**Kick-off: three-spindle CNC nesting router for cabinet panels**

Our catalogue customers are small joinery and furniture shops that still cut boards on a panel saw and drill them by hand. They want one machine that cuts, grooves and drills whole sheets. We plan 150 a year.

**Work**
- Every tool reaches 1300 × 2500 mm.
- Sheets measure up to 1220 × 2440 mm and weigh up to 55 kg. They are 4 to 25 mm thick, or 45 mm with a spoilboard.
- Each sheet is located without measuring. Parts down to 200 × 300 mm stay put when cut free.
- The finished nest leaves at the front without anyone leaning over the machine.
- The table carries 2000 N. Loading height is 700 to 900 mm.

**Performance**
- A 12 mm cutter slots 18 mm board in one pass at 20 m/min. Allow 400 N at the cutter in any direction.
- Rapid moves over the sheet reach 25 m/min, with 2 m/s² acceleration.
- The next tool is cutting within 10 s, untouched by hand.
- Parts are true to ±0.2 mm.

**Site**
- The shop is dusty and unheated, with one or two shifts.
- Supply is 380 V three-phase, 20 kW for everything that runs with the machine, and air at 6 bar.
- Customers own ER32 collets and a 700 m³/h dust extractor. Chips need 20 m/s all the way from cutter to outlet.
- Moving parts stay within 5.0 × 2.7 m of floor.
- The machine ships assembled through a container door 2.34 m wide and 2.28 m high. It weighs under 2.5 t, for a common forklift.
- After an emergency stop or loss of air, no spindle may drop.

The control cabinet stands apart.

We have a general machine builder's shop, with machining, fabrication, finishing and assembly. Outside firms supply castings, forgings, extrusions, mouldings, large machining and motion components.

# The design

## What the sheet and the site demand

Three spindles side by side need more cross travel than the sheet is wide. At 150 mm spacing the outer two stand 300 mm apart, so 1300 mm for every tool takes 1600 mm of travel.

The working cutter gives 400 N. I estimate 142 kg for everything that crosses the beam, 94 kg of that moving vertically, and 540 kg for all that travels lengthwise. These masses are to be confirmed by weighing.

Three 6 kW spindles and four 750 W servos would draw 21 kW together, which is over the supply. So one spindle runs at a time, from one inverter.

## Choices that set the layout

| Question | Chosen | Rejected, and why |
|---|---|---|
| What moves lengthwise | Gantry over a fixed table | Moving table: 2500 mm of table plus 2500 mm of travel fills the 5.0 m before any frame is added |
| Long-axis drive | Rack and pinion on both sides | Ball screw: 32 mm diameter over 3.4 m whips near 370 rpm, or 12 m/min at 32 mm lead |
| Choosing a tool | One servo slide, with each head on an air cylinder | Three servo slides: two more screws, motors and cable sets, though an idle head needs only two positions |
| Holding the sheet | Vacuum grid in six zones | Edge clamps: they stand in the cutters' way and let go of parts cut free |

An idle cutter stands 100 mm above the working one. With the working tip at table level, it clears a 45 mm stack by 55 mm.

## A bed that stays straight under the gantry

Two 200 × 250 × 10 tubes, 3740 mm long, are joined by seven cross tubes and stand on three legs with six feet. The heavier side of the gantry puts about 3.5 kN on one tube. Over the 1585 mm between legs it sags FL³/48EI ≈ 0.02 mm.

The Y rails lie on the outer sides of the tubes. The racks sit below them with their teeth down, under a sheet guard, out of falling dust.

The columns stand 180 mm forward of their guide blocks. Centred on the blocks, the pusher would stop 152 mm short of the table's front edge. As placed, it passes the edge by 28 mm.

The beam is a 200 × 250 × 8 tube on columns 1554 mm apart. It bends less than 0.004 mm under 400 N sideways. The guides and the long drop to the cutter will therefore govern stiffness.

## Force at each axis

A 2.4 N m servo, a 10:1 reducer and a 23.9 mm pinion radius give 2.4 × 10 × 0.92 / 0.0239 ≈ 920 N, with a peak of 2760 N.

| Axis | Needed | Available |
|---|---|---|
| X | 142 × 2 + 400 = 684 N | 920 N rated |
| Y, worst side, carriage at its end | 352 × 2 + 390 ≈ 1.1 kN | 920 N rated, 2760 N peak |
| Z, 5 mm lead screw | 94 × (9.8 + 2) + 400 ≈ 1.5 kN | 2700 N rated |
| Head, 50 mm bore at 6 bar | 400 N upward | 1178 N, plus the head's weight |

The worst Y side exceeds its rating only while accelerating, 0.25 s to 30 m/min. Peak torque at the reducer is 66 N m against 80 N m. Weight ahead of the blocks, braking and cutting tip the worst side by about 1.5 kN m. Over outer blocks 340 mm apart, plus a third of the weight, the most loaded one sees about 6 kN against 26.5 kN.

Each head is pushed down onto a set screw, which fixes the tool's height. The lug that lands on the screw is steel, so that it does not dent.

## Getting sheets on and off

Two stops at the front and two pins at the left rise by air. One pin stands 1072 mm behind the table's front edge, where a sheet under 1.1 m long would miss it. The other stands at 80 mm and catches those. The end panels are alike, so the rear one has an idle pin hole, outside its seal. The front plates have legs that still reach 1 mm below the table's top when raised, so thin sheet cannot slip under. At the side, a sheet thinner than 10 mm meets the cylinder's rod, which has the pin's 16 mm diameter.

A bar behind the beam drops behind the finished nest, and the Y drives push it off, onto a receiving table that is still to be drawn. Stop nuts set the bar's plastic strip 2.8 mm above the table. That clears the sealing cord, which stands 2.5 mm proud, by 0.3 mm if the table is shimmed flat, and catches a 4 mm sheet. Raised, the strip is 54 mm above the table.

## Dust goes to one cutter only

Each spindle has a brush hood and a 100 mm hose to a common manifold. With all three open, 700 m³/h would give 8 m/s in each hose. An air-operated disc therefore shuts each idle port, which leaves 25 m/s in the open hose.

## Materials and how they are made

At 150 a year, welded and machined stock suits nearly everything. No piece that we make needs a mould or a casting pattern.

| Family | Material | Process and what it asks |
|---|---|---|
| Bed, columns, beam | S235 | Sawn tube and laser- or flame-cut plate, welded; tubes drilled after welding |
| X and Y rail and rack seats | S235 flat bar | Welded on, then faced with a 3 mm datum shoulder; needs a large gantry mill |
| Carriage, Z plate, head plates | 6061-T6 | Milled on both faces; light, since they hang in front of the beam |
| Table panels | Phenolic laminate, 30 mm | Routed in three lengths of about 880 mm |
| Guards, hood skirts, manifold walls | DC01 sheet | Laser-cut and bent or rolled |
| Pusher strip | Acetal | Sawn and drilled; it cannot score the table |
| Head lugs | C45 | Sawn and tapped |
| Y buffer brackets | S355 | Sawn angle |

Rails, racks, reducers, servos, ball screw, spindles, cylinders, valves and cable chains are bought.

## Cables, assembly and service

Cables run from a box on the middle leg through the Y chain, up the left column, through the beam and out to the X chain. Covered hand holes in the beam's ends let a fitter draw them in. Free loops behind the heads take up Z and head travel.

1. Weld the bed, machine its seats, paint it and set it on its feet.
2. Fit Y rails and racks, valves, stops and table.
3. Fit the columns, then the beam. Square the gantry before reaming and pinning it, then hang the pusher.
4. Fit the carriage, Z drive, slide and heads.
5. Fit hoods, manifold, chains and covers.

The reducer screws face outward, so the mesh can be reset on the machine. Two thumb screws free a hood skirt for a tool change. A timed pump oils the X, Y and Z guides; the head and pusher blocks have grease nipples.

## Check against the brief

| Target | Verdict |
|---|---|
| 1300 × 2500 mm for every tool | Met: 1300 mm across, with nothing to spare; the full 2640 mm table lengthwise |
| 45 mm stack | Met: 54 mm under the raised pusher |
| Locating and unloading, from 4 mm sheet | Locating is met: the front pin catches sheets from about 0.1 m long. A sheet both under 1.1 m long and under 0.83 m wide meets one front plate only, and is squared by that plate's 110 mm. A 55 kg nest rides on the foam cord and drags with up to about 540 N, at a friction of 1, against 920 N from each Y drive. Unloading needs the receiving table, and with thin sheet it is to be tested: the pusher overlaps a 4 mm edge by 1.2 mm |
| Parts of 200 × 300 mm stay put | To be tested: 0.06 m² × 70 kPa × 0.3 ≈ 1.3 kN, less leakage through cuts and spoilboard |
| 2000 N on the table | Met for strength: about 5 MPa, against some 80 MPa for compact laminate, in an end panel, which runs 304 mm past the middle of its last table riser; sag at the panel joints is to be tested |
| Loading height | Met: 785 mm |
| Slot at 20 m/min | To be tested: 72 cm³/s at an assumed 40 J/cm³ is 2.9 kW, against 5.2 kW at 18,000 rpm |
| 25 m/min and 2 m/s² | Met on X and Y: 30 m/min; without a cut the worst Y side needs 352 × 2 ≈ 700 N of its rated 920 N |
| Next tool in 10 s | To be tested: a head stroke takes 1 s, spindle run-down and run-up decide |
| ±0.2 mm | Not shown: 10 K of warming lengthens the steel racks by about 0.3 mm over 2500 mm, so the controller must correct for temperature; the rest is to be tested |
| Dusty, unheated, one or two shifts | Blocks have wipers, but their life is to be worked out for the real loads: at a constant 6 kN, a 50 km rating gives (26.5 / 6)³ × 50 ≈ 4300 km. Larger Y blocks if that falls short |
| ER32 collets | Met: all three spindles take them |
| 380 V, 20 kW, 6 bar | Open until the pump is chosen and the extractor's rating is known; together they may take about 10 kW: one spindle and the servos are rated at 9 kW, and drive losses and the 24 V supply take up to 1 kW more |
| 20 m/s from cutter to outlet | Missed: 25 m/s in the hose, but about 16 m/s under the lifted disc and 18 m/s across the manifold, where chips may settle; its lid unscrews. The discs must lift less and each port needs its own branch to the duct, with no section larger than the hose's 79 cm², which keeps 20 m/s down to 565 m³/h; whether the extractor still draws that much is then to be tested |
| Floor 5.0 × 2.7 m | Met: about 4.33 × 2.35 m swept |
| Container door | Met: 2.14 m wide, 2.0 m high with the slide down |
| Under 2.5 t | Met by estimate, about 2.1 t; to be weighed. From the side its middle lies about 1.07 m out, so the forklift's rating at that reach is to be asked |
| No spindle drops | Met against a sudden fall at a stop, a lost supply or a burst tube: the brake holds 3.2 N m against 0.73 N m, and check valves hold the heads. Each valve's metal elbow is screwed straight into the cylinder's lower port, since a tube between them could burst and let that head sink. Its hand vent is for service, with the head propped. Piston seals leak, so a head left without air can sink slowly: each cylinder needs a rod lock |

Two weak spots stay open. The X chain loops about 0.2 m past the beam's right end, so the fence must clear it. Accuracy depends on milling a 3.7 m weldment in one setting, which the outside firm must confirm and the seats be measured for. 
The machine has no fence or contact edge of its own, so each site needs guarding. I therefore ship it with a kit that stands apart, like the cabinet: an interlocked fence for the sides and back and a light curtain beyond the unloaded nest. Both stop the drives and brake the spindle before the power is cut. The sheet stops keep their air, so that they stay up while a sheet is laid against them. They are set as far out as the gantry's stopping time asks, which is to be measured before release. Since a person can stand between curtain and table, only a button outside, in view of that whole space, may start them again.

The model that follows does not yet have the separate dust branches, the shorter lift of the discs, the receiving table, the rod locks and the temperature correction. They hold up its release, as does the measured stopping time.

design.py (build123d, millimetres) builds the pieces and their assembly, and ends with product, the parts list, where each made piece names the folder of its shop programs. Its other words: bodies: what moves as one, the first standing still; joins: how the copies of a body hold; joints: a tree, each at 0 in the pose drawn; stops: copies that meet at the end of a range; couples: gears, screws, belts and cables; cables: drawn only; order: each copy with the way it comes from, and how far; show: about six seconds of the product at work; slings: cloth or cord fast to two bodies; carries: the load of its use; yearly: how many are made in a year; spec: the ratings, loads, sizes and flows of such a product; drives: what moves each axis; tools: tool points with their payload; tolerances: datums, sizes and fits that matter, by piece. Part 1 of 6:

FILE: design.py
"""Three-spindle nesting router, type fixed vacuum table, moving gantry, pneumatic head change."""
import math
from collections import namedtuple
from functools import cache

from build123d import *


RIGHT, LEFT, BACK, FRONT, UP, DOWN = (1, 0, 0), (-1, 0, 0), (0, 1, 0), (0, -1, 0), (0, 0, 1), (0, 0, -1)
BOTH = (-1, 1)
Tube = namedtuple("Tube", "w h wall r")
Angle = namedtuple("Angle", "w h wall length")
Rail = namedtuple("Rail", "w h waist hole head sink stack gap block_w body_w flange block_l steel_l along across thread deep")
Air = namedtuple("Air", "bore stroke side length bolts reach thread")
Holes = namedtuple("Holes", "kind size at way depth seat blind", defaults=(0, False))


def row(count, pitch, middle=0):
    return [middle + (k - (count - 1) / 2) * pitch for k in range(count)]


def grid(xs, ys, zs):
    return [(x, y, z) for x in xs for y in ys for z in zs]


def about(*halves):
    return [s * h for h in halves for s in BOTH]


# Metric threads and the holes of their screws
PITCH = {4: 0.7, 5: 0.8, 6: 1, 8: 1.25, 10: 1.5, 16: 2, 20: 2.5}
CLEARANCE = {4: 4.5, 5: 5.5, 6: 6.6, 8: 9, 10: 11, 12: 12.5, 16: 17.5}
COUNTERBORE = {5: 9.5, 6: 11, 8: 14}
COUNTERSINK, DRILL_POINT, RUN_OUT = 2.24, 118, 3  # ISO 10642 head over thread size; degrees; pitches drilled past a blind thread
PORT, PORT_PITCH = 9.73, 0.907  # G1/8
SEAT_6, SEAT_8, LEAD_IN = 7, 8.5, 0.5  # depths of counterbores; chamfer of a fitting bore

Y_TRAVEL, X_TRAVEL, Z_RANGE = 3200, 1600, (-130, 150)  # Y: from the pusher past the front edge to the spindles over the tool setter
OVERRUN = 10  # the flags stand this far past the travel: the switches trip 2 past it; the buffers meet at 13, those of Z at 4
GANTRY_Y, CARRIAGE_X = 1080, -125
TRUCK_Y = GANTRY_Y + 180  # middle of the Y blocks and drives: the columns stand forward on them, to give the pusher its reach

# Profile rails of sizes 25 and 20
RAIL_25 = Rail(23, 22, 16.6, 7, 11, 9, 36, 5.5, 70, 47, 14, 84, 58, 45, 57, 8, 14)
RAIL_20 = Rail(20, 17.5, 14.6, 6, 9.5, 8.5, 30, 4.6, 44, 44, 8, 77.5, 50.5, 36, 32, 5, 6)
RAIL_25_LONG = RAIL_25._replace(block_l=104.6, steel_l=78.6)
RAIL_PITCH, RAIL_END, Z_RAIL_END, PUSHER_RAIL_END = 60, 20, 30, 26
LEDGE = 3  # height of the datum shoulders against which rails, racks and the Y blocks are pressed
NIPPLE_D, NIPPLE_L, NIPPLE_DROP = 6, 8, 7  # on one end of each block, for an oil line or the grease gun
Y_RAIL_SCREWS, X_RAIL_SCREWS, Z_RAIL_SCREWS, HEAD_RAIL_SCREWS = (row(n, RAIL_PITCH) for n in (62, 34, 8, 6))

# Rack drive, alike on X and on both sides of Y
MODULE, TEETH, HELIX, PRESSURE_ANGLE, BACKLASH, TOOTH_PITCH = 1.5, 30, 19.53, 20, 0.1, 5
PINION_R = TEETH * TOOTH_PITCH / 2 / math.pi
RACK_W, RACK_BACK, RACK_LINE, RACK_SINK, RACK_PITCH = 20, 7.5, 11, 6.5, 125  # back and pitch line from the screws
Y_RACK_L, X_RACK_L = 3420, 1660
Y_RACK_SCREWS, X_RACK_SCREWS = row(28, RACK_PITCH), row(13, RACK_PITCH)
MESH = RACK_LINE + PINION_R
REDUCER_FACE, REDUCER_L, REDUCTION = 51, 85, 10
REDUCER_SIDE, REDUCER_FLANGE, REDUCER_PILOT, REDUCER_PILOT_H, REDUCER_CIRCLE = 90, 10, 80, 10, 100  # square flange of a frame 90 planetary reducer
REDUCER_SHAFT, REDUCER_SHAFT_L, REDUCER_SHOULDER, END_WASHER = 22, 48, 12, (28, 3)
REDUCER_BOLTS = about(REDUCER_CIRCLE / 2 * math.sin(math.radians(45)))
MESH_ADJUST = 4
NIP_HALF, NIP_FRONT, NIP_DROP, NIP_T, NIP_FLANGE, NIP_FLANGE_T, NIP_HOLE = 42, 17, 8, 2, 92, 8, 44  # guard round each pinion; its flange is the reducer's nut plate
OILER_Z, OILER_L, FELT_L = 11, 14, 17.5
SERVO_SIDE, SERVO_L, BRAKE_L, SERVO_FLANGE, SERVO_PILOT, SERVO_CIRCLE, SERVO_SHAFT, SERVO_SHAFT_L = 80, 105, 40, 8, 70, 90, 19, 35
SERVO_BOLTS = about(SERVO_CIRCLE / 2 * math.sin(math.radians(45)))

# Bed
BED_TUBE, BED_HALF, BED_TOP, BED_FRONT = Tube(200, 250, 10, 20), 645, 645, -245
BED_L = 3740
BED_X, BED_Y, BED_Z, BED_UNDER = BED_HALF - BED_TUBE.w / 2, BED_FRONT + BED_L / 2, BED_TOP - BED_TUBE.h / 2, BED_TOP - BED_TUBE.h
Y_RANGE = tuple(BED_Y - TRUCK_Y + end for end in about(Y_TRAVEL / 2))
END_PLATE_T, END_PLATE_R = 10, 16
END_PLATE_LUG = [(0, -12), (22, -12), (22, 13), (28, 15), (28, 64), (20, 66), (20, 78), (12, 90), (0, 90)]
CROSS_L, CROSS_YS = 2 * (BED_HALF - BED_TUBE.w), row(7, 545, BED_Y)
LEG_YS, LEG_DEPTH, LEG_T = row(3, 1585, BED_Y), 100, 6
LEG_H, LEG_TOP, LEG_HALF, LEG_KNEE, LEG_ARCH = 280, 620, 707, 195, 428
LEG_INSIDE = LEG_DEPTH - 2 * LEG_T
FOOT_X, FOOT_PAD_T, FOOT_D, FOOT_H, STUD_L = 636, 25, 150, 42, 130
RISER, RISER_W, RISER_CAP_T, RISER_FRONT = Tube(100, 100, 5, 10), 1150, 3, 30
RISER_Z, FRONT_RISER = BED_TOP + RISER.h / 2, RISER._replace(wall=8)  # the stops are screwed into the front one
Y_RAIL_Z, Y_STRIP, Y_RACK_Z, Y_RACK_STRIP = 565, (50, 25), 515, (30, 30)  # strips: width, thickness
Y_STRIP_L, Y_RACK_STRIP_L = len(Y_RAIL_SCREWS) * RAIL_PITCH / 2, len(Y_RACK_SCREWS) * RACK_PITCH / 2  # two lengths a side, butted
Y_SEAT, Y_RACK_SEAT, PINION_Z = BED_HALF + Y_STRIP[1], BED_HALF + Y_RACK_STRIP[1], Y_RACK_Z - MESH
GUARD_L, GUARD_T, GUARD_X, GUARD_FLAT, GUARD_WING, GUARD_RISE = 1865, 3, 615, (-12, 33), 54, 25
GUARD_YS, GUARD_SCREWS = about(BED_L / 4), about(330, 870, 910)
BUFFER_D, BUFFER_H, BUFFER_STUD = 40, 30, 8
Y_BRACKET, Y_BRACKET_Y, Y_BUFFER_X, Y_BUFFER_Z, Y_BRACKET_SCREWS = Angle(80, 80, 12, 50), 1855, 62, 470, (55, 12)
Y_SWITCH_Y, SWITCH_L, SWITCH_TAIL, SWITCH_GAP = 130, 85, 8, 2
Y_FLAG_Y = Y_TRAVEL / 2 + Y_SWITCH_Y + OVERRUN
SWITCH_REACH = 8 + SWITCH_GAP  # over the face that carries the flag, an M8 screw head

# Vacuum table
TABLE_W, TABLE_T, TABLE_TOP, PANEL_L = 1300, 30, 785, 880
TABLE_L = 3 * PANEL_L
TABLE_Y, TRIM, TRIM_T = TABLE_L / 2, 30, 3
TAPE_W, TAPE_T = 25, 1.5
PANEL_YS, RISER_YS = row(3, PANEL_L, TABLE_Y), row(6, (TABLE_L - 2 * RISER_FRONT - RISER.w) / 5, TABLE_Y)
GRID_PITCH, GROOVE_W, GROOVE_D, GROOVE_RUN_OUT, GASKET_H = 30, 8, 5.5, 18, 8  # the sheet squeezes the cord by 31%
GROOVE_XS, GROOVE_YS = row(40, GRID_PITCH), row(29, GRID_PITCH)
END_GROOVE_YS = GROOVE_YS[2:]  # the end panels keep a plain margin
REAR_ZONE_END = GROOVE_YS[7]  # the cord is laid for a 1220 x 2440 sheet at the stops, or the MDF spoilboard that goes under it for through cuts
BEARER, BEARER_XS, PANEL_SCREW_YS = (60, 10), row(4, 360), row(4, 210)
BEARER_L = 1300  # two lengths, butted
PORT_X, END_PORT_Y, MIDDLE_PORT_Y, PORT_D, PIPE_D, PIPE_WALL, PIPE_SINK = 75, -150, 0, 40, 50, 3.7, 10
PORT_YS = [END_PORT_Y - PANEL_L, MIDDLE_PORT_Y, PANEL_L - END_PORT_Y]
HEADER, HEADER_L, HEADER_CAP_T, OUTLET_Y, OUTLET_D, OUTLET_BORE, OUTLET_L = Tube(250, 100, 6, 12), 2240, 6, 600, 60, 50, 200
HEADER_Z = BED_UNDER - HEADER.h / 2
VALVE_H, VALVE_D, VALVE_SOCKET, VALVE_FLANGE, VALVE_SCREWS = 110, 64, 25, 8, about(42)
SEAL_T, SEAL_FITTED = 4, 3  # foam ring on each pipe; the pipe is set to height when it is cemented
PIPE_L = TABLE_TOP - TABLE_T + PIPE_SINK - SEAL_FITTED - (BED_UNDER + VALVE_H - VALVE_SOCKET)
SHEET, SHEET_FRONT, DOOR, DOOR_XS, DOOR_YS, DOOR_GROOVE = (1220, 1290, 18), 72, (270, 435), row(3, 404), (-330, 265), (42, 6)
FINE_GROOVE, DOOR_STAR, DOOR_SLANTS = (3, 1.5), 60, (50, 80, 110)

# Compact air cylinders; the sheet stops
STOP_AIR = Air(40, 50, 53, 76, 40, 10, 8)
PUSHER_AIR, HEAD_AIR = (Air(50, stroke, 65.5, 45 + stroke, 46.5, 8, 10) for stroke in (60, 110))  # ISO 21287, bolted through
AIR_ROD, AIR_PORT, AIR_SEAT, FITTING_H, HEAD_STROKE, JOINT_D, JOINT_L = 16, 9, 5, 19, 100, 26, 64
STOP_X, STOP_Y, STOP_SHELF, STOP_BRACKET, STOP_PLATE = 281, -13, 743, Angle(70, 70, 8, 110), (110, 22, 18)
STOP_SCREWS, STOP_SCREW_DROP, AIR_HOLE_X, AIR_HOLE_Z, AIR_HOLE_D = about(41), 50, 403, 686, 20
STOP_SHELF_W, STOP_LEG = 60, (23, 11)  # raised, each plate's two legs still reach below the table's top and catch the thinnest sheet
SIDE_STOP_X, SIDE_STOP_Y, FRONT_PIN_Y, SIDE_STOP_BRACKET, STOP_PIN, STOP_PIN_HOLE, TOMMY_D = -611, RISER_YS[2], RISER_YS[0], Angle(70, 70, 8, 70), (16, 38), 17, 4  # the datum in x; the front pin is for short sheets
SHEET_X = SIDE_STOP_X + STOP_PIN[0] / 2 + SHEET[0] / 2
SETTER_BRACKET, SETTER_Y, SETTER_H, SETTER_FOOT, SETTER_SCREWS = Angle(100, 65, 8, 80), 2672, 55, 12, about(26)
SETTER_Z = TABLE_TOP - 5 - SETTER_H  # its pad lies below the table's top, out of the way of sheet and pusher

# Columns
COLUMN, COLUMN_X, COLUMN_FOOT = Tube(140, 200, 6, 12), 777, 660
SIDE_X, SIDE_T, SIDE_BOTTOM, Y_BLOCKS = Y_SEAT + RAIL_25.stack, 20, 410, row(3, 170)
SIDE_L, SIDE_STEP, SIDE_LOW_L = 560, 505, 400  # it is shorter below the step, between the buffers
BASE_T, BASE_OUT, BASE_R, BASE_FRONT = 15, 108, 25, GANTRY_Y - 235
BASE_L = TRUCK_Y + SIDE_L / 2 - BASE_FRONT
BASE_Y = BASE_FRONT + BASE_L / 2
BASE_UNDER = COLUMN_FOOT - BASE_T
KNEE, KNEE_YS, KNEE_T = (125, 135, 15), [GANTRY_Y + y for y in about(80)] + [TRUCK_Y + 100], 12
RIB, RIB_T = (122, 243, 8), 40
CAP, CAP_T, CAP_BOLTS, GUSSET, GUSSET_Y, GUSSET_T = (310, 240), 20, (125, 85), (80, 62, 8), 45, 12
WAY_D, DOWEL, PIN, KEY_PIN = 80, (10, 36), (6, 24), (6, 16)  # cable way and dowels
COVER_IN, COVER_OUT, COVER_L, COVER_BOTTOM, COVER_T, COVER_LID_T = 730, 925, BASE_L + 50, 430, 2, 5
COVER_NOTCH, COVER_SCREWS = (125, 420), grid((-35, 85), about(310), (0,))

# Beam
BEAM, BEAM_Z, BEAM_L, BEAM_CAP_T = Tube(200, 250, 8, 20), 1182, 2120, 5
BEAM_TOP, BEAM_UNDER, BEAM_FRONT, BEAM_BACK = BEAM_Z + BEAM.h / 2, BEAM_Z - BEAM.h / 2, GANTRY_Y - BEAM.w / 2, GANTRY_Y + BEAM.w / 2
CAP_UNDER = BEAM_UNDER - 2 * CAP_T
X_RAILS, X_STRIP, X_BLOCKS, X_RACK_Y, X_RACK_STRIP = about(100), (40, 20), about(145), 1058, (30, 12)
X_SEAT, X_RACK_SEAT = BEAM_FRONT - X_STRIP[1], BEAM_TOP + X_RACK_STRIP[1]
X_BUFFER_X, X_BUFFER_PLATE, X_BUFFER_SCREWS = 980, (95, 40, 8), about(35)
X_SWITCH_Y = 1020
HAND_HOLE, HAND_COVER, HAND_COVER_T, HAND_SCREWS = (110, 160, 20), (164, 214, 8), 2, grid(about(72), about(97), (0,))  # in the beam's ends, to draw the cables in
PUSHER_X, PUSHER_Y, PUSHER_TOP, PUSHER_L, PUSHER_BAR, PUSHER_CAP_T = 370, 1232, 915, 1260, Tube(50, 70, 5, 7.5), 3
HANGER_W, HANGER_T, HANGER_BOTTOM, HANGER_ARCH, PUSHER_BLOCK_Z = 130, 10, 935, (44, 42), 1010
HANGER_REACH, PUSHER_SHELF, PUSHER_SCREWS, PUSHER_AIR_Y = 185, 1152, (about(45), (-62, -30)), 1293
HANGER_RIB_T, HANGER_RIB_H, HANGER_RIB_TOE, HANGER_RIB_FULL, HANGER_RIB_SNIP = 8, 45, 12, 150, 14
PUSHER_GUSSET, PUSHER_GUSSET_T, PUSHER_GUSSET_Y, PUSHER_GUSSET_GAP = (28, 20, 3), 8, -13, 0.5
PUSHER_STRIP, PUSHER_STRIP_SCREWS, PUSHER_RAIL_SCREWS = (1240, 38, 6), row(5, 290), row(3, RAIL_PITCH)
# Two nuts on each stop rod land on the bracket and set the pusher's height: wound down by the thickness of a spoilboard, they stop it over that board.
PUSHER_GAP, SPOILBOARD, STOP_ROD_Y, STOP_ROD_L, STOP_ROD_IN = 2.8, 0, 1340, 280, 17  # as set for the bare table: clear of the cord, and under the top of a 3 mm sheet
PUSHER_DROP = PUSHER_TOP - PUSHER_BAR.h - PUSHER_STRIP[2] - TABLE_TOP - SPOILBOARD - PUSHER_GAP
STEM_SIDE, STEM_FOOT, STEM_SCREWS, STEM_NOSE, STEM_R, STEM_WAY_D = 30, (22, 28), about(10), (13, 32), 9, 14
STEM_SEAT, STEM_RAIL_Z = BEAM_BACK + HANGER_T + RAIL_25.stack - PUSHER_Y, PUSHER_BLOCK_Z + PUSHER_AIR.stroke / 2 - PUSHER_TOP
STEM_H, NOSE_Z = STEM_RAIL_Z + PUSHER_RAIL_SCREWS[-1] + PUSHER_RAIL_END, PUSHER_SHELF - PUSHER_AIR.length - PUSHER_AIR.reach - JOINT_L - PUSHER_TOP

# Cable chains: the heading of each link from the moving end, in degrees; each chain is one piece
LINK, CHAIN_W, CHAIN_H, CHAIN_T, PIVOT_D, CHAIN_SCREWS = 58, 90, 44, 1.5, 22, about(34)
X_CHAIN = [0] + [-24] * 5 + [-21] * 2 + [-17] * 4 + [-31, -68, -106, -143] + [-180] * 9
Y_CHAIN = [0] * 18 + [-30, -60, -90, -120, -150] + [-180] * 12
SADDLE, SADDLE_T, SADDLE_SCREWS, SADDLE_SCREW_Z, SADDLE_CHAIN_X = (96, 106, 74), 3, about(30), 58, 28
X_TRAY_L, Y_TRAY_L, TRAY, TRAY_T = 1780, 1900, (130, 50), 3
X_CHAIN_AT, X_TRAY_X = (197, BEAM_BACK + TRAY[0] / 2, 1594), 170
Y_SADDLE_Y, Y_CHAIN_Z, Y_TRAY_Y = 140, 395, 2510
Y_CHAIN_X = -(SIDE_X + SIDE_T + SADDLE[1] / 2)
ARM_X, ARM_W, ARM_T, ARM_BOTTOM, ARM_SCREWS = 180, 60, 10, 1395, (20, 55)

# Carriage; heights from the beam's middle
PLATE_T, CARRIAGE_W, CARRIAGE_BOTTOM, CARRIAGE_TOP = 20, 490, -137, 338
TOWER_W, TOWER_TOP, TOWER_R, TOWER_SCREWS = 88, 560, 12, about(15)
TOWER_RIB, TOWER_RIB_SCREWS = (25, 70, 370), row(5, 80)  # behind the tower, against the ball screw's thrust
TOWER_RIB_Z = TOWER_TOP - TOWER_RIB[2] / 2
CARRIAGE_Y = X_SEAT - RAIL_25.stack - PLATE_T
Z_RAIL_X, CHEEK_Z, CHEEK_L, CHEEK_IN, CHEEK_FLOOR, CHEEK_WALL, CHEEK_H = 198, 98, 480, 15, 35, 20, 54
CHEEK_OUT, CHEEK_SCREW_X, CHEEK_SCREWS, CHEEK_PINS = CARRIAGE_W / 2 - Z_RAIL_X, 18.5, about(60, 175), about(215)
SHELF, SHELF_SCREWS, SHELF_Z = (140, 250), about(20, 55), X_RACK_SEAT + REDUCER_FACE - PLATE_T / 2
DOG, DOG_SCREWS, DOG_SEAT, X_DOG_X = (40, 24, 45), about(12), 17, 135
Z_DOG, Z_DOG_X, Z_DOG_Z, DOG_GAP, Z_BUFFER_OFF = (40, 40, 55), -74, 1272, 4, 32.5  # the buffers stand along Z; squeezed by 12, they still keep the blocks on their rails
Z_BUFFER_ZS = [Z_DOG_Z - BEAM_Z + end + s * (Z_DOG[1] + DOG_GAP + BUFFER_H) for s, end in zip(BOTH, Z_RANGE)]
Z_SWITCH_X, Z_FLAG_Z = 75, 1270  # a limit switch at each end; the controller limits each tool's depth
Z_SWITCH_ZS = [Z_FLAG_Z + end + s * OVERRUN for s, end in zip(BOTH, Z_RANGE)]
BRIDGE, BRIDGE_T, BRIDGE_BELOW, BRIDGE_SCREWS, GLAND_XS, GLAND_HOLE = (300, 16, 48), 2, 20, about(11), sorted(about(60, 95, 130)), 20.5  # holds the cables where their slack loops begin
BRIDGE_Y = CARRIAGE_Y + PLATE_T + TOWER_RIB[1]

# Z drive: ball screw 25 x 5 in BK20 and BF20 supports
SCREW_D, LEAD, JOURNAL, DRIVE_END, SCREW_TOP, SCREW_BOTTOM, SCREW_OFF = 25, 5, 20, 17, 1625, 1105, 34
SCREW_Y = CARRIAGE_Y - SCREW_OFF
SUPPORT_W, SUPPORT_H, FIXED_L, FLOATING_L, SUPPORT_RING, SUPPORT_BOLTS, FIXED_BOLTS = 88, 60, 35, 20, 30, about(35), about(9.5)
LOCK_NUT_H, JOURNAL_L, DRIVE_END_L, COUPLING_D, COUPLING_L = 11, 53, 25, 40, 60
NUT_D, NUT_L, NUT_FLANGE, NUT_FLAT, NUT_FLANGE_T, NUT_CIRCLE, NUT_Z = 40, 41, 62, 48, 10, 51, 1330
NUT_SCREWS = [(NUT_CIRCLE / 2 * math.cos(math.radians(a)), NUT_CIRCLE / 2 * math.sin(math.radians(a)), 0) for a in (0, 45, 135, 180, 225, 315)]
HOUSING, HOUSING_SCREWS = (80, 59, 45), (about(29), (-34, -11))
MOTOR_PLATE_FRONT, MOTOR_PLATE_T, COUPLING_LIFT = 42, 16, 3  # the whole coupling lies under the plate, open to the key

# Z slide and heads, behind the hoses
SLIDE_W, SLIDE_H, SLIDE_TOP, Z_BLOCKS = 460, 340, 1400, (-175, -85)
Z_SEAT = CARRIAGE_Y - CHEEK_FLOOR
SLIDE_Y = Z_SEAT - RAIL_20.stack - PLATE_T
HEAD_XS, HEAD_RAILS, HEAD_BLOCKS = row(3, 150), about(45), (-22, 108)
HEAD_W, HEAD_T, HEAD_Z, HEAD_BOTTOM, HEAD_TOP = 140, 16, 1242, -112, 150
HEAD_Y, ROD_Y = SLIDE_Y - RAIL_20.stack - HEAD_T, SLIDE_Y - RAIL_20.stack / 2
BAR_L, BAR_FRONT, BAR_SCREWS, BAR_END_SCREWS, BAR_HOLE = 396, 34, about(60, 90), about(26), 30
LUG, LUG_SCREWS, STOP_LUG_Z, STOP_SCREW_L, THROTTLE_OUT = (40, 27, 38), (about(13), about(12.5)), 1183, 60, (22, 0, 12)
CHECK_OUT, PILOT_OUT = (40, 0, 12), (40, 11, 12)  # tube sockets of a head's check valve
LUG_Z = SLIDE_TOP + PLATE_T - HEAD_AIR.reach - JOINT_L - LUG[2] / 2

# Spindle; heights from the middle of its foot screws
SPINDLE_OFF, SPINDLE_W, SPINDLE_DEPTH, SPINDLE_BODY, FAN_H = 62, 103, 120, (-100, 130), 48
SPINDLE_FOOT, SPINDLE_FOOT_T, SPINDLE_BOLTS, SPINDLE_HOLES = 134, 11, about(59), row(5, 35)
NOSE_D, NOSE_END, SHAFT_D, SHAFT_END, COLLET_L, BIT_D, BIT_L, BIT_TIP = 80, -187, 40, -250, 40, 12, 90, -307  # ER32
SPINDLE_Y = HEAD_Y - SPINDLE_OFF
FLATS, KEYWAY, KEY_PIN_ZS, KEY_PIN_OUT = (20, 35), (6.02, 4), (-85, 120), 3  # spanner flats over the shaft's end; two pins in the foot's 6 mm keyway keep the spindle plumb

# Dust extraction
HOSE_Y, HOSE_BORE, HOSE_WALL, HOSE_RIB, HOSE_PITCH, HOSE_CUFF, CLIP_W = 595, 100, 1, 1.2, 10, 16, 12
HOOD_Z, HOOD_R, HOOD_H, HOOD_T, SKIRT_T, BRUSH_H, BRUSH_BACK = 1037, 66, 53, 2, 1.5, 39, 14
HOOD_SPAN, BRUSH_SCREW_Z = SPINDLE_Y - HOSE_Y, BRUSH_BACK / 2 - HOOD_H
SPIGOT_L, SPIGOT_WALL, COLLAR_D, NOSE_HOLE = 55, 2, 95, NOSE_D + 2
HOOD_FLANGE_R, HOOD_FLANGE_BACK, HOOD_FLANGE_T, HOOD_SCREWS = 55, 84, 8, about(45)  # the hood hangs from the head plate
COLLAR_H = HEAD_Z + HEAD_BOTTOM - HOOD_FLANGE_T - HOOD_Z
SKIRT_LUG = (20, 20, 8)  # skirt and brush come off by two thumb screws, which frees the collet nut and the shaft's flats
SKIRT_LUG_XS = about(HOOD_R - SKIRT_T - SKIRT_LUG[0] / 2)
DUST_PORT = HOSE_BORE - 2 * SPIGOT_WALL
MANIFOLD_Z, MANIFOLD_W, MANIFOLD_DEPTH, MANIFOLD_H, MANIFOLD_T, LID_T, SNOUT_W, SNOUT_L = 1785, 414, 130, 90, 2, 3, 104, 90
DUCT_D, DUCT_L, DUCT_Y, LID_STRIP, LID_SCREWS = 89, 50, -105, (10, 6), about(67, 197)
LID_STRIP_Y, LID_TOP = MANIFOLD_DEPTH / 2 - MANIFOLD_T - LID_STRIP[0] / 2, MANIFOLD_Z + MANIFOLD_H + LID_T
HOSE_BOTTOM, HOSE_TOP = HOOD_Z + 8, MANIFOLD_Z - 7
POST_T, POST_W, POST_TOP, POST_ARM = 8, 44, 1860, 50
GATE_STROKE, GATE_LIFT, GATE_BODY, GATE_NECK, GATE_NOSE, GATE_ROD, GATE_CAP, GATE_PORTS = 40, (40, 40, 0), 124, 140, 16, 6, (14, 68), (7, 117)
DISC_D, DISC_T, DISC_LIFT = 102, 2, 5

# Bought boxes and valves, each on two M5 screws: width, height, depth
CONNECTOR_BOX, REGULATOR, DUMP_VALVE, AIR_VALVE, VALVE_ISLAND = (300, 200, 120), (60, 150, 70), (60, 90, 60), (70, 30, 28), (150, 60, 45)
SENSOR_HUB, OIL_PUMP, OIL_BLOCK, EAR, EAR_T = (140, 50, 25), (110, 190, 100), (70, 20, 20), 8, 4
CONNECTOR_AT, REGULATOR_AT, DUMP_VALVE_AT = (-490, 230), (-265, 270), (-100, 200)
PUSHER_VALVE_AT, BEAM_HUB_AT, OIL_PUMP_AT = (0, -62), (-530, -62), (-930, 0)
HUB_WAY_X, VALVE_WAY_X, LEAD_WAY_D, LEG_WAY = -660, -110, 30, (-200, 350)
CARRIAGE_HUB_AT, OIL_BLOCK_AT, ISLAND_Z, STOP_VALVE_HOLE_X = (-150, 225), (-150, 180), 45, 100
Y_OIL_Z, OIL_WAY_Y, OIL_WAY_D, Z_OIL_AT = 622, 85, 16, (-125, -60)
BED_EARTH, BEAM_EARTH, CARRIAGE_EARTH, POST_EARTH, TERMINAL_L, TERMINAL_D = (-160, 270), ((-800, -755), -82), (about(125), 300), 300, 20, 6


def pivots(headings):
    """The pivots of a cable chain in its plane, from the moving end."""
    points = [(0, 0)]
    for a in headings:
        points.append((points[-1][0] + LINK * math.cos(math.radians(a)), points[-1][1] + LINK * math.sin(math.radians(a))))
    return points


def ears(unit, x=0):
    return [x + s * (unit[0] / 2 + EAR) for s in BOTH]


def stop_shelf_holes(bracket, off):
    """For a stop's cylinder that stands so far off the bracket's back."""
    bolts = about(STOP_AIR.bolts / 2)
    return [Holes("pass", 6, grid(bolts, [off + y for y in bolts], [0]), UP, bracket.wall), Holes("plain", AIR_ROD + 2, [(0, off, 0)], UP, bracket.wall)]


def block_screws(rail, middles, sides):
    """Screw places of the blocks on parallel rails: along, and across them."""
    return [m + a for m in middles for a in about(rail.along / 2)], [s + a for s in sides for a in about(rail.across / 2)]


X_CHAIN_END, Y_CHAIN_END = pivots(X_CHAIN)[-1], pivots(Y_CHAIN)[-1]
X_CHAIN_FIXED = (CARRIAGE_X + X_CHAIN_AT[0] + X_CHAIN_END[0], X_CHAIN_AT[2] + X_CHAIN_END[1])
Y_CHAIN_START = TRUCK_Y + Y_SADDLE_Y + SADDLE_CHAIN_X - LINK / 2
Y_CHAIN_FIXED = (Y_CHAIN_START + Y_CHAIN_END[0], Y_CHAIN_Z + Y_CHAIN_END[1])
Y_TRAY_X = -LEG_HALF - TRAY[0] / 2
ARM_H, ARM_L = X_CHAIN_AT[2] - CHAIN_H / 2 - SADDLE_T - ARM_BOTTOM, X_CHAIN_AT[1] + CHAIN_W / 2 - CARRIAGE_Y - PLATE_T

# Hole tables, in each piece's own coordinates: kind, size, mouths, direction, depth, seat of the screw head; all but the screws of rails, buffers, stops and pusher blocks
BED_TUBE_HOLES = [
    Holes("tap", 5, grid([GUARD_X - BED_X], [g + y for g in GUARD_YS for y in GUARD_SCREWS], [BED_TUBE.h / 2]), DOWN, BED_TUBE.wall),
    Holes("tap", 8, grid([BED_TUBE.w / 2], about(Y_BRACKET_Y - Y_BRACKET_SCREWS[0]), [Y_BUFFER_Z - BED_Z + z for z in about(Y_BRACKET_SCREWS[1])]), LEFT, BED_TUBE.wall),
    Holes("tap", 8, grid([BED_TUBE.w / 2], about(Y_FLAG_Y), [Y_BUFFER_Z - BED_Z]), LEFT, BED_TUBE.wall)]
FRONT_RISER_HOLES = [
    Holes("tap", 8, grid([x + s for x in about(STOP_X) for s in STOP_SCREWS], [-RISER.w / 2], [STOP_SHELF - STOP_SCREW_DROP - RISER_Z]), BACK, FRONT_RISER.wall),
    Holes("plain", AIR_HOLE_D, grid(about(AIR_HOLE_X), [-RISER.w / 2], [AIR_HOLE_Z - RISER_Z]), BACK, FRONT_RISER.wall),
    Holes("plain", AIR_HOLE_D, grid(about(STOP_VALVE_HOLE_X), [RISER.w / 2], [AIR_HOLE_Z - RISER_Z]), FRONT, FRONT_RISER.wall),
    Holes("tap", 5, grid(ears(AIR_VALVE), [RISER.w / 2], [0]), FRONT, FRONT_RISER.wall)]
MIDDLE_LEG_HOLES = [Holes("tap", 5, [(x, -LEG_T / 2, at[1] - BED_UNDER) for unit, at in ((CONNECTOR_BOX, CONNECTOR_AT), (REGULATOR, REGULATOR_AT), (DUMP_VALVE, DUMP_VALVE_AT))
                                     for x in ears(unit, at[0])], BACK, LEG_T),
                    Holes("tap", 6, [(BED_EARTH[0], -LEG_T / 2, BED_EARTH[1] - BED_UNDER)], BACK, LEG_T),
                    Holes("plain", LEAD_WAY_D, [(LEG_WAY[0], -LEG_T / 2, LEG_WAY[1] - BED_UNDER)], BACK, LEG_T)]
FOOT_PAD_HOLES = [Holes("tap", 20, [(0, 0, FOOT_PAD_T)], DOWN, FOOT_PAD_T)]
BEARER_HOLES = [Holes("tap", 6, grid([p + y - TABLE_Y + BEARER_L / 2 for p in PANEL_YS for y in PANEL_SCREW_YS if p + y < TABLE_Y], [0], [0]), DOWN, BEARER[1])]
Y_STRIP_HOLES = [Holes("tap", 6, grid([y - Y_STRIP_L / 2 for y in Y_RAIL_SCREWS if y > 0], [0], [0]), DOWN, 14, blind=True)]
X_STRIP_HOLES = [Holes("tap", 6, grid(X_RAIL_SCREWS, [0], [0]), DOWN, 14, blind=True)]
Y_RACK_STRIP_HOLES = [Holes("tap", 6, grid([y - Y_RACK_STRIP_L / 2 for y in Y_RACK_SCREWS if y > 0], [0], [0]), DOWN, 9, blind=True)]
X_RACK_STRIP_HOLES = [Holes("tap", 6, grid(X_RACK_SCREWS, [0], [0]), DOWN, X_RACK_STRIP[1])]
HEADER_HOLES = [
    Holes("plain", PORT_D, grid(about(PORT_X), PORT_YS, [HEADER.h / 2]), DOWN, HEADER.wall),
    Holes("tap", 6, grid(about(PORT_X), [p + y for p in PORT_YS for y in VALVE_SCREWS], [HEADER.h / 2]), DOWN, HEADER.wall),
    Holes("plain", OUTLET_BORE, [(HEADER.w / 2, OUTLET_Y, 0)], LEFT, HEADER.wall)]
PANEL_HOLES = [Holes("cone", 6, grid(BEARER_XS, PANEL_SCREW_YS, [0]), DOWN, TABLE_T, 2)]
STOP_PIN_WAY = [Holes("plain", STOP_PIN_HOLE, [(SIDE_STOP_X, SIDE_STOP_Y - TABLE_Y, 0)], DOWN, TABLE_T)]
FRONT_PIN_WAY = [Holes("plain", STOP_PIN_HOLE, [(SIDE_STOP_X, FRONT_PIN_Y - PANEL_YS[0], 0)], DOWN, TABLE_T)]
GUARD_HOLES = [Holes("pass", 5, grid([0], GUARD_SCREWS, [GUARD_T]), DOWN, GUARD_T)]
Y_BRACKET_HOLES = [
    Holes("pass", 8, grid([Y_BRACKET.wall], Y_BRACKET_SCREWS[:1], about(Y_BRACKET_SCREWS[1])), LEFT, Y_BRACKET.wall),
    Holes("tap", 8, [(Y_BUFFER_X, Y_BRACKET.wall, 0)], FRONT, Y_BRACKET.wall)]
STOP_BRACKET_HOLES = [Holes("pass", 8, grid(STOP_SCREWS, [STOP_BRACKET.wall], [STOP_SCREW_DROP]), FRONT, STOP_BRACKET.wall), *stop_shelf_holes(STOP_BRACKET, RISER_FRONT - STOP_Y)]
SIDE_STOP_HOLES = stop_shelf_holes(SIDE_STOP_BRACKET, -RISER_W / 2 - SIDE_STOP_X)
STOP_PIN_HOLES = [Holes("tap", 8, [(0, 0, 0)], UP, 15, blind=True), Holes("plain", TOMMY_D, [(0, STOP_PIN[0] / 2, STOP_PIN[1] - 2 * TOMMY_D)], FRONT, STOP_PIN[0])]
SETTER_BRACKET_HOLES = [Holes("tap", 4, grid(SETTER_SCREWS, [SETTER_Y - RISER_YS[-1] - RISER.w / 2], [0]), UP, SETTER_BRACKET.wall)]
STOP_PLATE_HOLES = [Holes("sunk", 8, [(0, 0, STOP_PLATE[2])], DOWN, STOP_PLATE[2], SEAT_8)]
SIDE_PLATE_HOLES = [
    Holes("sunk", 8, grid([SIDE_T], *block_screws(RAIL_25, Y_BLOCKS, [0])), LEFT, SIDE_T, SEAT_8),
    Holes("pass", 12, grid([SIDE_T], about(Y_SWITCH_Y), [Y_BUFFER_Z - Y_RAIL_Z]), LEFT, SIDE_T),
    Holes("pass", 5, grid([SIDE_T], [y - Y_SADDLE_Y for y in SADDLE_SCREWS], [Y_CHAIN_Z - CHAIN_H / 2 - SADDLE_T + SADDLE_SCREW_Z - Y_RAIL_Z]), LEFT, SIDE_T),
    Holes("plain", OIL_WAY_D, grid([SIDE_T], about(OIL_WAY_Y), [0]) + [(SIDE_T, OIL_WAY_Y, PINION_Z - Y_RAIL_Z)], LEFT, SIDE_T),
    Holes("tap", 5, grid([SIDE_T], ears(OIL_BLOCK), [Y_OIL_Z - Y_RAIL_Z]), LEFT, 14, blind=True)]
NIP_H = REDUCER_FACE - PLATE_T - NIP_FLANGE_T + NIP_DROP
NIP_HOLES = [Holes("tap", 6, grid(REDUCER_BOLTS, REDUCER_BOLTS, [0]), DOWN, NIP_FLANGE_T)]
OILER_HOLES = [Holes("pass", 6, [(-NIP_HALF - NIP_T / 2, 0, OILER_Z + NIP_DROP - NIP_H / 2)], RIGHT, NIP_T)]
BASE_HOLES = [Holes("pass", 5, COVER_SCREWS, DOWN, BASE_T)]
COVER_LID_HOLES = [Holes("tap", 5, COVER_SCREWS, DOWN, COVER_LID_T)]
CAP_BOLT_AT, DOWEL_AT = grid(about(CAP_BOLTS[0]), about(CAP_BOLTS[1]), [0]), grid(about(CAP_BOLTS[0]), [0], [0])
CAP_HOLES = [Holes("pass", 16, CAP_BOLT_AT, UP, CAP_T), Holes("ream", DOWEL[0], DOWEL_AT, UP, CAP_T)]
PAD_HOLES = [Holes("tap", 16, CAP_BOLT_AT, UP, CAP_T), Holes("ream", DOWEL[0], DOWEL_AT, UP, CAP_T)]
BEAM_HOLES = [
    Holes("plain", WAY_D, grid(about(COLUMN_X), [0], [-BEAM.h / 2]), UP, BEAM.wall),
    Holes("plain", WAY_D, [(-COLUMN_X, BEAM.w / 2, X_CHAIN_FIXED[1] - BEAM_Z)], FRONT, BEAM.wall),
    Holes("plain", LEAD_WAY_D, grid((HUB_WAY_X, VALVE_WAY_X), [BEAM.w / 2], [BEAM_HUB_AT[1]]), FRONT, BEAM.wall),
    Holes("tap", 6, grid([x + s for x in about(X_BUFFER_X) for s in X_BUFFER_SCREWS], [-BEAM.w / 2], [0]), BACK, BEAM.wall),
    Holes("tap", 8, grid([x + s for x in about(PUSHER_X) for s in PUSHER_SCREWS[0]], [BEAM.w / 2], [PUSHER_SHELF + z - BEAM_Z for z in PUSHER_SCREWS[1]]), FRONT, BEAM.wall),
    Holes("tap", 5, [(x, BEAM.w / 2, at[1]) for unit, at in ((AIR_VALVE, PUSHER_VALVE_AT), (SENSOR_HUB, BEAM_HUB_AT), (OIL_PUMP, OIL_PUMP_AT)) for x in ears(unit, at[0])], FRONT, BEAM.wall),
    Holes("tap", 6, grid(BEAM_EARTH[0], [BEAM.w / 2], BEAM_EARTH[1:]), FRONT, BEAM.wall),
    Holes("tap", 8, grid(about(X_TRAVEL / 2 + OVERRUN), [X_SWITCH_Y - GANTRY_Y], [BEAM.h / 2]), DOWN, BEAM.wall)]
BEAM_CAP_HOLES = [Holes("tap", 5, HAND_SCREWS, UP, BEAM_CAP_T)]
HAND_COVER_HOLES = [Holes("pass", 5, HAND_SCREWS, DOWN, HAND_COVER_T)]
X_BUFFER_HOLES = [Holes("cone", 6, grid(X_BUFFER_SCREWS, [0], [0]), DOWN, X_BUFFER_PLATE[2]), Holes("tap", 8, [(0, 0, 0)], DOWN, X_BUFFER_PLATE[2])]
PUSHER_BRACKET_HOLES = [
    Holes("pass", 8, grid(PUSHER_SCREWS[0], [HANGER_T], PUSHER_SCREWS[1]), FRONT, HANGER_T),
    Holes("pass", 8, grid(about(RAIL_25.across / 2), [0], [PUSHER_BLOCK_Z - PUSHER_SHELF + z for z in about(RAIL_25.along / 2)]), BACK, HANGER_T),
    Holes("tap", 6, grid(about(PUSHER_AIR.bolts / 2), [PUSHER_AIR_Y - BEAM_BACK + y for y in about(PUSHER_AIR.bolts / 2)], [HANGER_T]), DOWN, HANGER_T),
    Holes("pass", 10, [(0, STOP_ROD_Y - BEAM_BACK, HANGER_T)], DOWN, HANGER_T)]
STEM_HOLES = [
    Holes("tap", 6, grid([0], [STEM_SEAT], [STEM_RAIL_Z + z for z in PUSHER_RAIL_SCREWS]), BACK, 14, blind=True),
    Holes("tap", 10, [(0, PUSHER_AIR_Y - PUSHER_Y, NOSE_Z)], DOWN, 20, blind=True),
    Holes("tap", 8, grid([0], STEM_SCREWS, [0]), UP, 17, blind=True),
    Holes("tap", 10, [(0, STOP_ROD_Y - PUSHER_Y, NOSE_Z)], DOWN, 20, blind=True)]
PUSHER_BAR_HOLES = [
    Holes("pass", 8, grid(about(PUSHER_X), STEM_SCREWS, [PUSHER_BAR.h / 2]), DOWN, PUSHER_BAR.wall),
    Holes("plain", STEM_WAY_D, grid(about(PUSHER_X), STEM_SCREWS, [-PUSHER_BAR.h / 2]), UP, PUSHER_BAR.wall),
    Holes("tap", 5, grid(PUSHER_STRIP_SCREWS, [0], [-PUSHER_BAR.h / 2]), UP, PUSHER_BAR.wall)]
PUSHER_STRIP_HOLES = [Holes("cone", 5, grid(PUSHER_STRIP_SCREWS, [0], [0]), DOWN, PUSHER_STRIP[2])]
X_TRAY_HOLES = [Holes("pass", 5, grid([X_CHAIN_FIXED[0] + LINK / 2 - X_TRAY_X], CHAIN_SCREWS, [TRAY_T]), DOWN, TRAY_T)]
Y_TRAY_HOLES = [Holes("pass", 5, grid([Y_CHAIN_FIXED[0] + LINK / 2 - Y_TRAY_Y], [Y_TRAY_X - Y_CHAIN_X + y for y in CHAIN_SCREWS], [TRAY_T]), DOWN, TRAY_T)]
SADDLE_HOLES = [
    Holes("pass", 5, grid([SADDLE_CHAIN_X], CHAIN_SCREWS, [SADDLE_T]), DOWN, SADDLE_T),
    Holes("pass", 5, grid(SADDLE_SCREWS, [-SADDLE[1] / 2], [SADDLE_SCREW_Z]), BACK, SADDLE_T)]
ARM_HOLES = [Holes("pass", 8, grid([0], [ARM_T], ARM_SCREWS), FRONT, ARM_T)]
X_BLOCK_XS, X_BLOCK_ZS = block_screws(RAIL_25, X_BLOCKS, X_RAILS)
CARRIAGE_HOLES = [
    Holes("sunk", 8, grid(X_BLOCK_XS, [0], X_BLOCK_ZS), BACK, PLATE_T, SEAT_8),
    Holes("sunk", 8, grid(SHELF_SCREWS, [0], [SHELF_Z - BEAM_Z]), BACK, PLATE_T, SEAT_8),
    Holes("tap", 6, grid(about(Z_RAIL_X + CHEEK_SCREW_X), [0], [CHEEK_Z + z for z in CHEEK_SCREWS]) + grid(about(X_DOG_X), [0], DOG_SCREWS)
          + grid(CARRIAGE_EARTH[0], [0], CARRIAGE_EARTH[1:]) + grid([Z_DOG_X + x for x in DOG_SCREWS], [0], [at + z for at in Z_BUFFER_ZS for z in DOG_SCREWS]), BACK, PLATE_T),
    Holes("tap", 8, grid(SUPPORT_BOLTS, [0], [SCREW_TOP + FIXED_L / 2 + z - BEAM_Z for z in FIXED_BOLTS] + [SCREW_BOTTOM - FLOATING_L / 2 - BEAM_Z])
          + grid([ARM_X], [0], [ARM_BOTTOM + z - BEAM_Z for z in ARM_SCREWS]), BACK, PLATE_T),
    Holes("pass", 12, grid([Z_SWITCH_X], [0], [z - BEAM_Z for z in Z_SWITCH_ZS]), BACK, PLATE_T),
    Holes("tap", 5, [(x, 0, at[1]) for unit, at in ((SENSOR_HUB, CARRIAGE_HUB_AT), (OIL_BLOCK, OIL_BLOCK_AT)) for x in ears(unit, at[0])], BACK, PLATE_T),
    Holes("tap", 8, grid(TOWER_SCREWS, [PLATE_T / 2], [TOWER_TOP]), DOWN, 20, blind=True),
    Holes("sunk", 8, grid([0], [0], [TOWER_RIB_Z + z for z in TOWER_RIB_SCREWS]), BACK, PLATE_T, SEAT_8),
    Holes("ream", PIN[0], grid(about(Z_RAIL_X + CHEEK_SCREW_X), [0], [CHEEK_Z + z for z in CHEEK_PINS]), BACK, PLATE_T)]
TOWER_RIB_HOLES = [
    Holes("tap", 8, grid([0], [0], TOWER_RIB_SCREWS), BACK, 21, blind=True),
    Holes("tap", 5, grid([0], [TOWER_RIB[1]], [X_CHAIN_AT[2] - BEAM_Z - TOWER_RIB_Z + z for z in BRIDGE_SCREWS]), FRONT, 12, blind=True)]
BRIDGE_HOLES = [Holes("pass", 5, grid([0], [BRIDGE_T], BRIDGE_SCREWS), FRONT, BRIDGE_T), Holes("plain", GLAND_HOLE, grid(GLAND_XS, [0], [0]), BACK, BRIDGE_T)]
CHEEK_HOLES = [
    Holes("sunk", 6, grid([CHEEK_SCREW_X], [-CHEEK_FLOOR - LEDGE], CHEEK_SCREWS), BACK, CHEEK_FLOOR + LEDGE, SEAT_6 + LEDGE),
    Holes("tap", 5, grid([0], [-CHEEK_FLOOR], Z_RAIL_SCREWS), BACK, 13, blind=True),
    Holes("ream", PIN[0], grid([CHEEK_SCREW_X], [-CHEEK_FLOOR - LEDGE], CHEEK_PINS), BACK, CHEEK_FLOOR + LEDGE)]
SHELF_HOLES = [
    Holes("pass", 12, [(0, X_SWITCH_Y - CARRIAGE_Y - PLATE_T, PLATE_T / 2)], DOWN, PLATE_T),
    Holes("tap", 8, grid(SHELF_SCREWS, [0], [0]), BACK, 16, blind=True)]
MOTOR_PLATE_HOLES = [
    Holes("sunk", 8, grid(TOWER_SCREWS, [SCREW_OFF + PLATE_T / 2], [0]), DOWN, MOTOR_PLATE_T, SEAT_8),
    Holes("tap", 6, grid(SERVO_BOLTS, SERVO_BOLTS, [0]), DOWN, MOTOR_PLATE_T)]
DOG_HOLES = [Holes("sunk", 6, grid(DOG_SCREWS, [0], [DOG[2]]), DOWN, DOG[2], DOG_SEAT)]
Z_DOG_HOLES = [Holes("sunk", 6, grid(DOG_SCREWS, DOG_SCREWS, [Z_DOG[2]]), DOWN, Z_DOG[2], DOG_SEAT)]
BUFFER_SEAT_HOLES = [*Z_DOG_HOLES, Holes("tap", 8, [(0, Z_DOG[1] / 2, Z_BUFFER_OFF)], FRONT, 12, blind=True)]
HOUSING_HOLES = [
    Holes("tap", 6, NUT_SCREWS, DOWN, 12, blind=True),
    Holes("tap", 8, grid(HOUSING_SCREWS[0], [SLIDE_Y + PLATE_T - SCREW_Y], HOUSING_SCREWS[1]), BACK, 16, blind=True)]
Z_BLOCK_ZS, Z_BLOCK_XS = block_screws(RAIL_20, Z_BLOCKS, about(Z_RAIL_X))
SLIDE_T, STOP_LUG_XS = PLATE_T + LEDGE, [x + s for x in HEAD_XS for s in LUG_SCREWS[0]]
SLIDE_HOLES = [
    Holes("sunk", 5, grid(Z_BLOCK_XS, [-LEDGE], Z_BLOCK_ZS), BACK, SLIDE_T, 9 + LEDGE),
    Holes("sunk", 8, grid(HOUSING_SCREWS[0], [-LEDGE], [NUT_Z + z - SLIDE_TOP for z in HOUSING_SCREWS[1]]), BACK, SLIDE_T, SEAT_8 + LEDGE),
    Holes("tap", 5, grid([x + r for x in HEAD_XS for r in HEAD_RAILS], [-LEDGE], [z - SLIDE_H / 2 for z in HEAD_RAIL_SCREWS]) + grid(Z_OIL_AT[:1], [-LEDGE], ears(OIL_BLOCK, Z_OIL_AT[1])), BACK, SLIDE_T),
    Holes("tap", 6, grid([Z_DOG_X + x for x in DOG_SCREWS], [-LEDGE], [Z_DOG_Z - SLIDE_TOP + z for z in DOG_SCREWS]), BACK, SLIDE_T),
    Holes("tap", 8, [(Z_SWITCH_X, -LEDGE, Z_FLAG_Z - SLIDE_TOP)], BACK, SLIDE_T),
    Holes("sunk", 6, grid(STOP_LUG_XS, [PLATE_T], [STOP_LUG_Z + z - SLIDE_TOP for z in LUG_SCREWS[1]]), FRONT, SLIDE_T, 11),
    Holes("ream", PIN[0], grid(STOP_LUG_XS, [-LEDGE], [STOP_LUG_Z - SLIDE_TOP]), BACK, SLIDE_T),
    Holes("tap", 8, grid(BAR_SCREWS, [PLATE_T / 2], [0]), DOWN, 16, blind=True)]
BAR_BACK = SLIDE_Y + PLATE_T - ROD_Y
BAR_HOLES = [
    Holes("sunk", 8, grid(BAR_SCREWS, [BAR_BACK - PLATE_T / 2], [PLATE_T]), DOWN, PLATE_T, SEAT_8),
    Holes("tap", 6, grid([x + s for x in HEAD_XS for s in about(HEAD_AIR.bolts / 2)], about(HEAD_AIR.bolts / 2), [PLATE_T]), DOWN, PLATE_T),
    Holes("tap", 8, grid([BAR_L / 2], BAR_END_SCREWS, [PLATE_T / 2]), LEFT, 14, blind=True),
    Holes("tap", 8, grid([-BAR_L / 2], BAR_END_SCREWS, [PLATE_T / 2]), RIGHT, 14, blind=True)]
HEAD_BLOCK_ZS, HEAD_BLOCK_XS = block_screws(RAIL_20, HEAD_BLOCKS, HEAD_RAILS)
HEAD_HOLES = [
    Holes("sunk", 5, grid(HEAD_BLOCK_XS, [0], HEAD_BLOCK_ZS), BACK, HEAD_T, 5.2),
    Holes("sunk", 6, grid(LUG_SCREWS[0], [0], [LUG_Z + z - HEAD_Z for z in LUG_SCREWS[1]]), BACK, HEAD_T, SEAT_6),
    Holes("tap", 8, grid(SPINDLE_BOLTS, [0], SPINDLE_HOLES[::4]), BACK, HEAD_T),
    Holes("ream", PIN[0], grid(LUG_SCREWS[0], [0], [LUG_Z - HEAD_Z]) + grid([0], [0], KEY_PIN_ZS), BACK, HEAD_T),
    Holes("tap", 6, grid(HOOD_SCREWS, [HEAD_T / 2], [HEAD_BOTTOM]), UP, 14, blind=True)]
STOP_LUG_HOLES = [
    Holes("tap", 10, [(0, RAIL_20.stack / 2, LUG[2] / 2)], DOWN, LUG[2]),
    Holes("tap", 6, grid(LUG_SCREWS[0], [0], LUG_SCREWS[1]), BACK, 13, blind=True),
    Holes("ream", PIN[0], grid(LUG_SCREWS[0], [0], [0]), BACK, LUG[1])]
HEAD_LUG_HOLES = [STOP_LUG_HOLES[0]._replace(depth=20, blind=True), *STOP_LUG_HOLES[1:]]  # its closed underside lands on the stop screw
POST_HOLES = [Holes("pass", 8, grid([POST_T], BAR_END_SCREWS, [PLATE_T / 2]), LEFT, POST_T), Holes("tap", 6, [(POST_T, 0, POST_EARTH)], LEFT, POST_T)]
REAR_WALL_HOLES = [Holes("pass", 5, grid(ears(VALVE_ISLAND), [MANIFOLD_DEPTH / 2], [ISLAND_Z]), FRONT, MANIFOLD_T)]

LID_STRIP_HOLES = [Holes("tap", 4, grid(LID_SCREWS, [0], [0]), DOWN, LID_STRIP[1])]
LID_HOLES = [Holes("pass", 4, grid(LID_SCREWS, about(LID_STRIP_Y), [LID_T]), DOWN, LID_T)]
SKIRT_HOLES = [Holes("pass", 4, [(s * HOOD_R, 0, BRUSH_SCREW_Z)], (-s, 0, 0), SKIRT_T) for s in BOTH]
HOOD_FLANGE_HOLES = [Holes("pass", 6, grid(HOOD_SCREWS, [SPINDLE_OFF + HEAD_T / 2], [0]), UP, HOOD_FLANGE_T)]
DECK_HOLES = [Holes("pass", 5, grid(SKIRT_LUG_XS, [0], [0]), DOWN, HOOD_T)]
SKIRT_LUG_HOLES = [Holes("tap", 5, [(0, 0, 0)], DOWN, SKIRT_LUG[2])]


# Features that many pieces share

def facing(at, z, x=None):
    return Location(Plane(at, z_dir=z) if x is None else Plane(at, x_dir=x, z_dir=z))


def slab(x, y, z, mode=Mode.ADD):
    """A box between two values on each axis."""
    with Locations((sum(x) / 2, sum(y) / 2, sum(z) / 2)):
        Box(abs(x[1] - x[0]), abs(y[1] - y[0]), abs(z[1] - z[0]), mode=mode)


def round_bar(d, z0, z1, mode=Mode.ADD):
    with Locations((0, 0, (z0 + z1) / 2)):
        Cylinder(d / 2, abs(z1 - z0), mode=mode)


def bore(d, z0, z1):
    round_bar(d, z0, z1, Mode.SUBTRACT)


def point_height(d):
    return d / 2 / math.tan(math.radians(DRILL_POINT / 2))


def drill(table):
    """Cuts the holes of a table; threads are plain, at their major diameter."""
    top = (Align.CENTER, Align.CENTER, Align.MAX)
    for h in table:
        d = CLEARANCE[h.size] if h.kind in ("pass", "sunk", "cone") else h.size
        with Locations(*[facing(p, -Vector(h.way)) for p in h.at]):
            bore(d, 0, -h.depth)
            if h.kind == "sunk":
                bore(COUNTERBORE[h.size], 0, -h.seat)
            if h.kind == "cone":
                rim = COUNTERSINK * h.size / 2 + h.seat
                Cone(d / 2, rim, rim - d / 2, align=top, mode=Mode.SUBTRACT)
            if h.blind:
                core, floor = d - PITCH[h.size], h.depth + RUN_OUT * PITCH[h.size]
                bore(core, -h.depth, -floor)
                with Locations((0, 0, -floor)):
                    Cone(0, core / 2, point_height(core), align=top, mode=Mode.SUBTRACT)


def outline(plane, points):
    with BuildSketch(plane) as sketch:
        Polygon(*points, align=None)
    return sketch.sketch


def tube_section(plane, tube):
    with BuildSketch(plane) as sketch:
        RectangleRounded(tube.w, tube.h, tube.r)
        RectangleRounded(tube.w - 2 * tube.wall, tube.h - 2 * tube.wall, tube.r - tube.wall, mode=Mode.SUBTRACT)
    return sketch.sketch


def angle_section(plane, a):
    return outline(plane, [(0, 0), (a.w, 0), (a.w, a.wall), (a.wall, a.wall), (a.wall, a.h), (0, a.h)])


def wedge(plane, size):
    """A right-angled gusset with blunt tips: along, up, land."""
    a, b, land = size
    return outline(plane, [(0, 0), (a, 0), (a, math.copysign(land, b)), (land, b), (0, b)])


Fold = namedtuple("Fold", "plane path t r length")  # bent sheet: the middle line of its section, thickness, inside radius, length about the plane
